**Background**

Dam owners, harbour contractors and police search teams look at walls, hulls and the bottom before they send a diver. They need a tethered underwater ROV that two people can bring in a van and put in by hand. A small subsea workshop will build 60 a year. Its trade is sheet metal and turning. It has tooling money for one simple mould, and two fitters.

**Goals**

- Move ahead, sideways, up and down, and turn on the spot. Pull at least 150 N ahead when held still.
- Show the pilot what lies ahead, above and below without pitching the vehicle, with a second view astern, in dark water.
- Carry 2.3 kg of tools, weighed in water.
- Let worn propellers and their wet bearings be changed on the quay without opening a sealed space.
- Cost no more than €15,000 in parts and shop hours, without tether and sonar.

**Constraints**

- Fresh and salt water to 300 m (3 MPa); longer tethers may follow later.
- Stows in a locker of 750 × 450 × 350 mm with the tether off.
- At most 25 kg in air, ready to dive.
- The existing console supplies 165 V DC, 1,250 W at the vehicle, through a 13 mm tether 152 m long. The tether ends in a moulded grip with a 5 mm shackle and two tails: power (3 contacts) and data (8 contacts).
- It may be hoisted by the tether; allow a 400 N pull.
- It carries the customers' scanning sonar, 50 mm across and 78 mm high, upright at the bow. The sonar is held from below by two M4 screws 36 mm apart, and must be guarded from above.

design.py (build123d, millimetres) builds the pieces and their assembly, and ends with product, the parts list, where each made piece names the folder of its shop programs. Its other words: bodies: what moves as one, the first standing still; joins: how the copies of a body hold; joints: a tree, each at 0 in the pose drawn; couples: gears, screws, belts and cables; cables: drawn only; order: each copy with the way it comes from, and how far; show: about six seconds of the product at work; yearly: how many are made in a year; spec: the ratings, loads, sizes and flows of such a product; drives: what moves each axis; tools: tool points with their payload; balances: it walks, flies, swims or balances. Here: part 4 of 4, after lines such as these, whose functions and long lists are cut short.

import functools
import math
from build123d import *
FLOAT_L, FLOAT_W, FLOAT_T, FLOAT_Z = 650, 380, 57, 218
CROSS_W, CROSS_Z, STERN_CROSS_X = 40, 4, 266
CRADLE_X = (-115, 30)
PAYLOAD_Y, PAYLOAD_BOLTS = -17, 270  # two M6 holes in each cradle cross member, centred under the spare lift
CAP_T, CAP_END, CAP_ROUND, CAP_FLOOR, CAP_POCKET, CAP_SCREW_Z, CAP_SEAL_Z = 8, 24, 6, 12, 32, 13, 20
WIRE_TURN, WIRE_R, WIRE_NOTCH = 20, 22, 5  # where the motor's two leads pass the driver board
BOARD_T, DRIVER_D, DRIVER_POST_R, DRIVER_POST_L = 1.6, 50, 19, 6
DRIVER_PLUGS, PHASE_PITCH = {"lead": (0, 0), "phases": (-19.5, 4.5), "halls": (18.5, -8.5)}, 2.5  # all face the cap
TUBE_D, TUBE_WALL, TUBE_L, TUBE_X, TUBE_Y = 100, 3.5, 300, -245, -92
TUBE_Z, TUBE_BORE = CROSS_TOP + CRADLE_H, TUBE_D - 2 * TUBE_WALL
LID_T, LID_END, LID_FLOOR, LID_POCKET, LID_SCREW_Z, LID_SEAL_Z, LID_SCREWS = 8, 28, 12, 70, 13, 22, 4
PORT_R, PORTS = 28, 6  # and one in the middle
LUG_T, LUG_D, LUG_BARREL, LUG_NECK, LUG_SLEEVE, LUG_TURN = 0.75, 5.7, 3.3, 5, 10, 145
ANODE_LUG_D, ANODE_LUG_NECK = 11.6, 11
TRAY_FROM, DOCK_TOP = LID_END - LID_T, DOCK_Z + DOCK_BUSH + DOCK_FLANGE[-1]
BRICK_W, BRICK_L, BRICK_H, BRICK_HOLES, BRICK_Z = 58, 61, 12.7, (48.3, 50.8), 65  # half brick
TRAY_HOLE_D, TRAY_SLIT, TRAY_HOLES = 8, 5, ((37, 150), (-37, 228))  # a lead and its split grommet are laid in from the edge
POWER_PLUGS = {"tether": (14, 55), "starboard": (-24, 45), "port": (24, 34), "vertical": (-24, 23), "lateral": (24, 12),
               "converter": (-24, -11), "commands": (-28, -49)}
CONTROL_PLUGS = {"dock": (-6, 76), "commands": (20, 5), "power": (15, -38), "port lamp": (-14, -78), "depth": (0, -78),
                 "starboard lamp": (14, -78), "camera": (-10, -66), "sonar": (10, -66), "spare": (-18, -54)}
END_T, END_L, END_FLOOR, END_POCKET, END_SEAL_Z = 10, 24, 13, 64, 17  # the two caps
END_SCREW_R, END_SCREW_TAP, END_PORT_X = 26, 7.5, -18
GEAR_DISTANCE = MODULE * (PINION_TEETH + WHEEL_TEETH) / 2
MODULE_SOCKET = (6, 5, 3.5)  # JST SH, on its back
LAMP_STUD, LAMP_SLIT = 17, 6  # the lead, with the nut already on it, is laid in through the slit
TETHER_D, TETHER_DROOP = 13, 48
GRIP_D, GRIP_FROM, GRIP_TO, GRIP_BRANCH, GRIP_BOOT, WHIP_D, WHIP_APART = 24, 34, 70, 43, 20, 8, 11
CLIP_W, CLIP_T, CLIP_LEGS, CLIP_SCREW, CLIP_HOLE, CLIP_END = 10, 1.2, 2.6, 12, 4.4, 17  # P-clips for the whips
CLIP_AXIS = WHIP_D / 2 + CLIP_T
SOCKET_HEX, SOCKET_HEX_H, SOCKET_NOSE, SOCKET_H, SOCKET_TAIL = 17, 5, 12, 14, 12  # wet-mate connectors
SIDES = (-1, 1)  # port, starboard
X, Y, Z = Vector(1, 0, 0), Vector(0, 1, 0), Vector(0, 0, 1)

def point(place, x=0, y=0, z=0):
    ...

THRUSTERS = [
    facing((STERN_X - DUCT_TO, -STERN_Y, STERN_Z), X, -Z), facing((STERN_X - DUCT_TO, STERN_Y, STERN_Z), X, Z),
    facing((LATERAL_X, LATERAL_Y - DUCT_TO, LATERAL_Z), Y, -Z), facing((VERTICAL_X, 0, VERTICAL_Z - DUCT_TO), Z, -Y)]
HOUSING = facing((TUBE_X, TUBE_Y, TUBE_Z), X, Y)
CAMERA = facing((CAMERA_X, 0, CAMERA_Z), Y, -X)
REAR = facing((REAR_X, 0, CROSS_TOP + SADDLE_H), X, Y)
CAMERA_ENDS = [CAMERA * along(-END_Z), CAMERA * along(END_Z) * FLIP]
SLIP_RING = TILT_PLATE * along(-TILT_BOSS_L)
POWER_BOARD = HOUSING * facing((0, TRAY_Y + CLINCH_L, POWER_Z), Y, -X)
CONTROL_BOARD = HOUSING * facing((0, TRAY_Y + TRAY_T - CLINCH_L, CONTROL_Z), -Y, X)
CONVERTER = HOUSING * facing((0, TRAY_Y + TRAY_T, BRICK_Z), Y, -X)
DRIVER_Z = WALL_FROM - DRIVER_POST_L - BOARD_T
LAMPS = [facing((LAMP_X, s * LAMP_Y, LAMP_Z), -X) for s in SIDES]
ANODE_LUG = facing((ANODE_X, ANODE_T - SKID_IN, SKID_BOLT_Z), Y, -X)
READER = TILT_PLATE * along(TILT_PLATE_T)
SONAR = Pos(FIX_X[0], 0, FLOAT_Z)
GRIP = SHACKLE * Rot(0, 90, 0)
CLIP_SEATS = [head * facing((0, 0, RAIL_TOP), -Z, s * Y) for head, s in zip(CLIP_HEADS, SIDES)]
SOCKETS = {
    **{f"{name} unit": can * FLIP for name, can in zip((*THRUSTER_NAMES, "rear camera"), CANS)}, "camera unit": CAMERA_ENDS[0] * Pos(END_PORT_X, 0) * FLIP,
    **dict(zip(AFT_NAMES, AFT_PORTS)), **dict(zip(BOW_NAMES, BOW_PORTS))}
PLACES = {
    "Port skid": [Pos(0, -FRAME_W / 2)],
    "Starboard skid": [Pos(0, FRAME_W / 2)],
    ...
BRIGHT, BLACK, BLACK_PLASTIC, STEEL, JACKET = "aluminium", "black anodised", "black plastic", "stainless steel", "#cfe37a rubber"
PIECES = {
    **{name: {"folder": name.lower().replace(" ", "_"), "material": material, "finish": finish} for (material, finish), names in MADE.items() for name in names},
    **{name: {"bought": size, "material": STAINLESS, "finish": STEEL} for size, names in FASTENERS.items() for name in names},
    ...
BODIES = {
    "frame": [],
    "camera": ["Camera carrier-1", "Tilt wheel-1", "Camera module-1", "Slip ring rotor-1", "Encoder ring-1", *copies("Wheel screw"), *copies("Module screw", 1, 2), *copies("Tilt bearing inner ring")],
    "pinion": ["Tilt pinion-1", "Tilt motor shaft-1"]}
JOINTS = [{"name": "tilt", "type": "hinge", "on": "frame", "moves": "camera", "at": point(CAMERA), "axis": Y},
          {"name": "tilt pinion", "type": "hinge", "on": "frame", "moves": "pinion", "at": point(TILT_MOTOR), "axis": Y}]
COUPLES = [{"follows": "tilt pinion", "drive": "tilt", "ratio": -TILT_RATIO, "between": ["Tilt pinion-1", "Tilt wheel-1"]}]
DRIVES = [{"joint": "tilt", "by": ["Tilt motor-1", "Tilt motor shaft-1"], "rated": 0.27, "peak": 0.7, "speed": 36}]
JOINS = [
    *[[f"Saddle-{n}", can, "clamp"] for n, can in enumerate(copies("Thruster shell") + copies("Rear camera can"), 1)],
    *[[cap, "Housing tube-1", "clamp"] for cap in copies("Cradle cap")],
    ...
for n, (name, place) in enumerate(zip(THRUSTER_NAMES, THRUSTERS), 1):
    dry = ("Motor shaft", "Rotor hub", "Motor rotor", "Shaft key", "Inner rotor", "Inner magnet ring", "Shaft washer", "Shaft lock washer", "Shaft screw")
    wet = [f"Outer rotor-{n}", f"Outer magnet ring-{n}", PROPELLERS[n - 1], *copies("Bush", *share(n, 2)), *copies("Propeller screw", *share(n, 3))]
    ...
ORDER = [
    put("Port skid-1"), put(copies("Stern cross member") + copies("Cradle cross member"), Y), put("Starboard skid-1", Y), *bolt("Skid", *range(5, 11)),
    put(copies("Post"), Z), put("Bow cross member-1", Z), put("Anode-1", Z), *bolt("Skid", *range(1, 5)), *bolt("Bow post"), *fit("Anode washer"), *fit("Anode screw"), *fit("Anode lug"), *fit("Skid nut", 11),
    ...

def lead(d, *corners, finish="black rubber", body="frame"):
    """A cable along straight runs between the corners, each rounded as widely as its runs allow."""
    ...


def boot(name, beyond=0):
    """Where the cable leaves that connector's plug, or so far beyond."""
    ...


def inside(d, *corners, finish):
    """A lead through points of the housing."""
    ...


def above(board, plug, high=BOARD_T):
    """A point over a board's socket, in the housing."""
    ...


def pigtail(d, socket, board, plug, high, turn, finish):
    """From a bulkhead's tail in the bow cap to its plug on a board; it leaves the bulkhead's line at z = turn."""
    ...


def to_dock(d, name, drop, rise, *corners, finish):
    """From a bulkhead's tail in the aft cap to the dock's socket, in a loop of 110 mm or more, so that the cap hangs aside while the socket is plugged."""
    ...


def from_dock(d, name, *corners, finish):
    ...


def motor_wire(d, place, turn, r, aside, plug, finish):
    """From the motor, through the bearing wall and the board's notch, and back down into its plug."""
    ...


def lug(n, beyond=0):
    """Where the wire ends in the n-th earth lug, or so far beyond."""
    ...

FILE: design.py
def whip(side, name, turn):
    """From the grip in a slack bight to its clip, and on to its plug. The bight is longer than any swing of the shackle asks, and too short to reach a propeller."""
    y, clip = side * WHIP_APART / 2, point(CLIP_SEATS[side > 0], -CLIP_SCREW, 0, CLIP_AXIS)
    corner = boot(name, turn)
    return lead(WHIP_D, *[point(GRIP, GRIP_BOOT + beyond, y, GRIP_BRANCH) for beyond in (0, 88)], (208, y, 96), *[clip + x * X for x in (38, CLIP_W / 2, -CLIP_W / 2)],
                (corner.X, clip.Y, clip.Z), (corner.X, clip.Y, corner.Z), corner, boot(name))


RED, GREY, EARTH = "red plastic", "grey plastic", "green and yellow plastic"
# The tether is 152 m long and ends at the surface console; only its last half metre is here
TETHER = lead(TETHER_D, point(GRIP, z=GRIP_TO), point(GRIP, z=GRIP_TO + 25), (412, -18, 88), (440, -52, 30), (468, -125, 6.5), (480, -200, 6.5), (470, -280, 6.5), finish=JACKET)
# The ties that hold the thinner leads to the frame are left off
WET_LEADS = [
    lead(1.5, lug(7), lug(7, 24), *[point(ANODE_LUG, ANODE_LUG_NECK + x, 0, LUG_BARREL / 2) for x in (22, 3)], finish=EARTH),
    whip(-1, "tether power", 39),
    whip(1, "tether data", 39),
    lead(6, boot("port"), boot("port", 22), (125, -156, 52), boot("port unit", 28), boot("port unit")),
    lead(6, boot("starboard"), boot("starboard", 26), boot("starboard unit", 55), boot("starboard unit")),
    lead(6, boot("lateral"), boot("lateral", 24), boot("lateral unit", 75), boot("lateral unit")),
    lead(6, boot("vertical"), boot("vertical", 20), boot("vertical", 20) + 42 * Y, boot("vertical unit", 90), boot("vertical unit")),
    lead(6, boot("rear camera"), boot("rear camera", 40), boot("rear camera unit", 62), boot("rear camera unit")),
    lead(6, boot("camera"), boot("camera", 23), boot("camera unit", 38), boot("camera unit")),
    lead(6, boot("sonar"), boot("sonar", 20), boot("sonar", 20) + 42 * Y, point(SONAR, 8, 0, -125), point(SONAR, 8, 0, -50), point(SONAR, z=-20), point(SONAR, z=-14)),
    lead(5, boot("port lamp"), boot("port lamp", 20), boot("port lamp", 20) - 38 * Y, (-165, -158, TUBE_Z), point(LAMPS[0], z=-38), point(LAMPS[0], z=-LAMP_STUD)),
    lead(5, boot("starboard lamp"), boot("starboard lamp", 21), (-290, 120, 20), (-235, 135, 12), (-165, 135, 50), point(LAMPS[1], z=-38), point(LAMPS[1], z=-LAMP_STUD))]
# Inside, a bundle of cores is one cable; in the thrusters and cameras it lacks the spare length that lets a cap be drawn and its plugs pulled
(COMMAND_X, COMMAND_Z), (SIGNAL_X, SIGNAL_Z) = TRAY_HOLES
BRICK_IN, BRICK_OUT, PHASES = (-12, BRICK_HOLES[1] / 2), (0, -BRICK_HOLES[1] / 2), DRIVER_PLUGS["phases"]

HOUSING_WIRES = [
    lead(1.5, lug(5), lug(5, 22), *[point(HOUSING, PORT_R - 3, 3, SOCKET_TAIL - LID_T + z) for z in (13, 0)], finish=EARTH),
    lead(1.5, lug(6), lug(6, 28), *[point(HOUSING, -10.5, 22, TUBE_L + LID_T - SOCKET_TAIL - z) for z in (14, 0)], finish=EARTH),
    to_dock(4, "tether power", 16, 14, (42, 36, 295), (-31, -59, 282), finish=RED),
    to_dock(3, "tether data", 8, 27, (-5, 21, 260), (-5, -17, 270), finish=GREY),
    to_dock(2.5, "rear camera", 29, 18, (-37, -3, 267), (-29, 11, 293), finish=GREY),
    to_dock(3, "port", 24, 22, (-8, 28, 268), (21, -23, 277), finish=RED),
    to_dock(3, "starboard", 32, 14, (-19, 9, 261), (38, 0, 296), finish=RED),
    to_dock(3, "lateral", 14, 16, (-19, 2, 282), (-3, -26, 271), finish=RED),
    *[from_dock(d, name, above(POWER_BOARD, POWER_PLUGS[plug], high), above(POWER_BOARD, POWER_PLUGS[plug]), finish=RED)
      for d, name, plug, high in ((4, "tether power", "tether", 24), (3, "port", "port", 34), (3, "lateral", "lateral", 34), (3, "starboard", "starboard", 30))],
    from_dock(3, "tether data", (SIGNAL_X, 14, SIGNAL_Z), (SIGNAL_X, -25, SIGNAL_Z), *[above(CONTROL_BOARD, CONTROL_PLUGS["dock"], z) for z in (24, BOARD_T)], finish=GREY),
    pigtail(3, SOCKETS["vertical"], POWER_BOARD, POWER_PLUGS["vertical"], 32, 22, RED),
    pigtail(2, PLACES["Depth sensor"][0], CONTROL_BOARD, CONTROL_PLUGS["depth"], 16, 13, GREY),
    *[pigtail(2.5, SOCKETS[name], CONTROL_BOARD, CONTROL_PLUGS[name], high, turn, GREY)
      for name, high, turn in (("port lamp", 17, 12), ("starboard lamp", 17, 24), ("camera", 20, 15), ("sonar", 20, 15), ("spare", 21, 24))],
    inside(3, *[above(CONVERTER, BRICK_IN, BRICK_H + z) for z in (3, 20)], *[above(POWER_BOARD, POWER_PLUGS["converter"], z) for z in (27, BOARD_T)], finish=RED),
    inside(3, *[above(CONVERTER, BRICK_OUT, BRICK_H + z) for z in (3, 14)], (17, 21, TRAY_FROM + 8), (17, -38, TRAY_FROM + 8),
           *[above(CONTROL_BOARD, CONTROL_PLUGS["power"], z) for z in (23, BOARD_T)], finish=RED),
    inside(3, *[above(POWER_BOARD, POWER_PLUGS["commands"], z) for z in (BOARD_T, 21)], (COMMAND_X, 20, COMMAND_Z), (COMMAND_X, -28, COMMAND_Z),
           *[above(CONTROL_BOARD, CONTROL_PLUGS["commands"], z) for z in (18, BOARD_T)], finish=GREY)]
THRUSTER_WIRES = [wire for n, place in enumerate(THRUSTERS, 1) for wire in (
    *[lead(1.5, point(place, x, y, SOCKET_TAIL), point(place, x, y, DRIVER_Z), finish=colour)
      for x, y, colour in ((1.5, -1.5, RED), (1.5, 1.5, BLACK_PLASTIC), (-1.5, 1.5, GREY), (-1.5, -1.5, EARTH))],
    lead(1.5, *[point(place, *p) for p in ((3, -3, SOCKET_TAIL), (3, -3, 18), (-6, -9, 22))], lug(n, 15), lug(n), finish=EARTH),
    *[motor_wire(1.5, place, 180 + WIRE_TURN, r, aside, (PHASES[0], PHASES[1] + k * PHASE_PITCH), colour)
      for k, r, aside, colour in ((-1, WIRE_R - 1.2, 0.8, RED), (0, WIRE_R + 0.2, 0, GREY), (1, WIRE_R - 1.2, -0.8, BLACK_PLASTIC))],
    motor_wire(2.5, place, WIRE_TURN, WIRE_R - 0.6, 0, DRIVER_PLUGS["halls"], GREY))]
CAMERA_WIRES = [
    lead(2.5, *[point(CAMERA_ENDS[0], *p) for p in ((END_PORT_X, 0, SOCKET_TAIL), (END_PORT_X, 0, 22), (-6.25, 0, 22))], finish=GREY),
    *[lead(1, *[point(CAMERA_ENDS[0], *p) for p in ((END_PORT_X + s, -3, SOCKET_TAIL), (END_PORT_X + s, -3, 17.5), (4 * s, -16 + 2 * s, 17.5), (4 * s, 0.9 - GEAR_DISTANCE, 17.5))], finish=RED) for s in SIDES],
    *[lead(0.8, *[point(CAMERA_ENDS[0], END_PORT_X - 3 + k, 0, z) for z in (SOCKET_TAIL, END_L)], *[point(READER, END_PORT_X + k, 0, z) for z in (-12, 0)], finish=colour)
      for k, colour in ((-1, RED), (0, GREY), (1, BLACK_PLASTIC))],  # the encoder's 5 V, signal and ground
    lead(2.5, point(SLIP_RING, z=14), point(CAMERA, z=-MODULE_SOCKET[1] / 2), finish=GREY, body="camera"),
    lead(2.5, point(REAR, z=SOCKET_TAIL), point(REAR, z=CAP_END - MODULE_SOCKET[-1]), finish=GREY)]

product = {
    "name": "Tethered inspection ROV",
    "yearly": 60,
    "pieces": PIECES,
    "bodies": BODIES,
    "joins": JOINS,
    "joints": JOINTS,
    "couples": COUPLES,
    "drives": DRIVES,
    # The payload is weight in water. It takes the place of all the ballast, and hangs level from the four holes in the cradle cross members.
    "tools": [{"on": "Cradle cross member-1", "at": [sum(CRADLE_X) / 2, PAYLOAD_Y, CROSS_Z], "payload_kg": 2.3}],
    "balances": True,  # it swims
    # 165 V, 7.6 A: from the surface console by the tether's power whip and the dock (two contacts a pole) to the power board, whose brake chopper
    #   holds it under 185 V. The console's stop button and ground-fault trip cut this rail, and with it every drive.
    # Thruster enable: the console's switch, by a core of the data whip, opens a transistor in the thrusters' own return; cameras, lamps and telemetry stay on.
    # Four thrusters, 165 V, 1.7 A (peak 2.2 A): a 3.15 A fuse and an optocoupler each on the power board; a four-core lead (165 V, return, command, earth)
    #   to the shell, whose driver board steps down to its own 12 V and 5 V, feeds the three phases and reads the Hall sensors.
    # Earth: from the tether to both housing caps, by toothed washers to the tube, and by a wire to the anode and its skid;
    #   through the power board to each thruster's cap, and by the driver board's posts to its shell.
    # 24 V, 6 A, isolated from the 165 V and its return: from the converter behind its 2 A fuse straight to the control board; two lamps (0.85 A each, by the dimmer), sonar, spare port.
    # 12 V, 3 A: step-down on the control board; tilt bridge (motor 0.2 A), and both cameras (the bow one through the slip ring), each behind its own resistor and fuse,
    #   so that a flooded one doesn't pull the rail down. The tilt encoder has a 5 V regulator of its own behind the bow camera's fuse.
    # 5 V and 3.3 V, which don't leave the housing: regulators on the control board; controller, line transceiver, video driver, depth sensor and its 16-bit converter,
    #   compass, gyro and accelerometer.
    "cables": [TETHER, *WET_LEADS, *HOUSING_WIRES, *THRUSTER_WIRES, *CAMERA_WIRES],
    "order": ORDER,
    "show": [
        {"light": True, "seconds": 0.3},
        {"move": {"vertical propeller": -1080, "tilt": -45}, "seconds": 1.4},
        {"move": {"port propeller": 1440, "starboard propeller": -1440, "tilt": 0}, "seconds": 1.6},
        {"move": {"port propeller": 2160, "starboard propeller": -720, "lateral propeller": 1080}, "seconds": 1.3},
        {"move": {"tilt": 360, "vertical propeller": 360}, "seconds": 2}],
    # With the float at FOAM_DENSITY under its skin, and all ballast on, it weighs 20.8 kg and displaces 20.9 litres; without ballast it weighs 18.2 kg.
    "spec": {"grams": 18300, "size": [FLOAT_L, FLOAT_W, None], "volts": 165, "watts": 1250, "ip": 68,
             "loads": [{"on": "Eye bolt-1", "newtons": 400, "way": X}, {"on": "Barrier cup-1", "newtons": 90, "way": -X}]},  # hoisted by its tether; full thrust
}
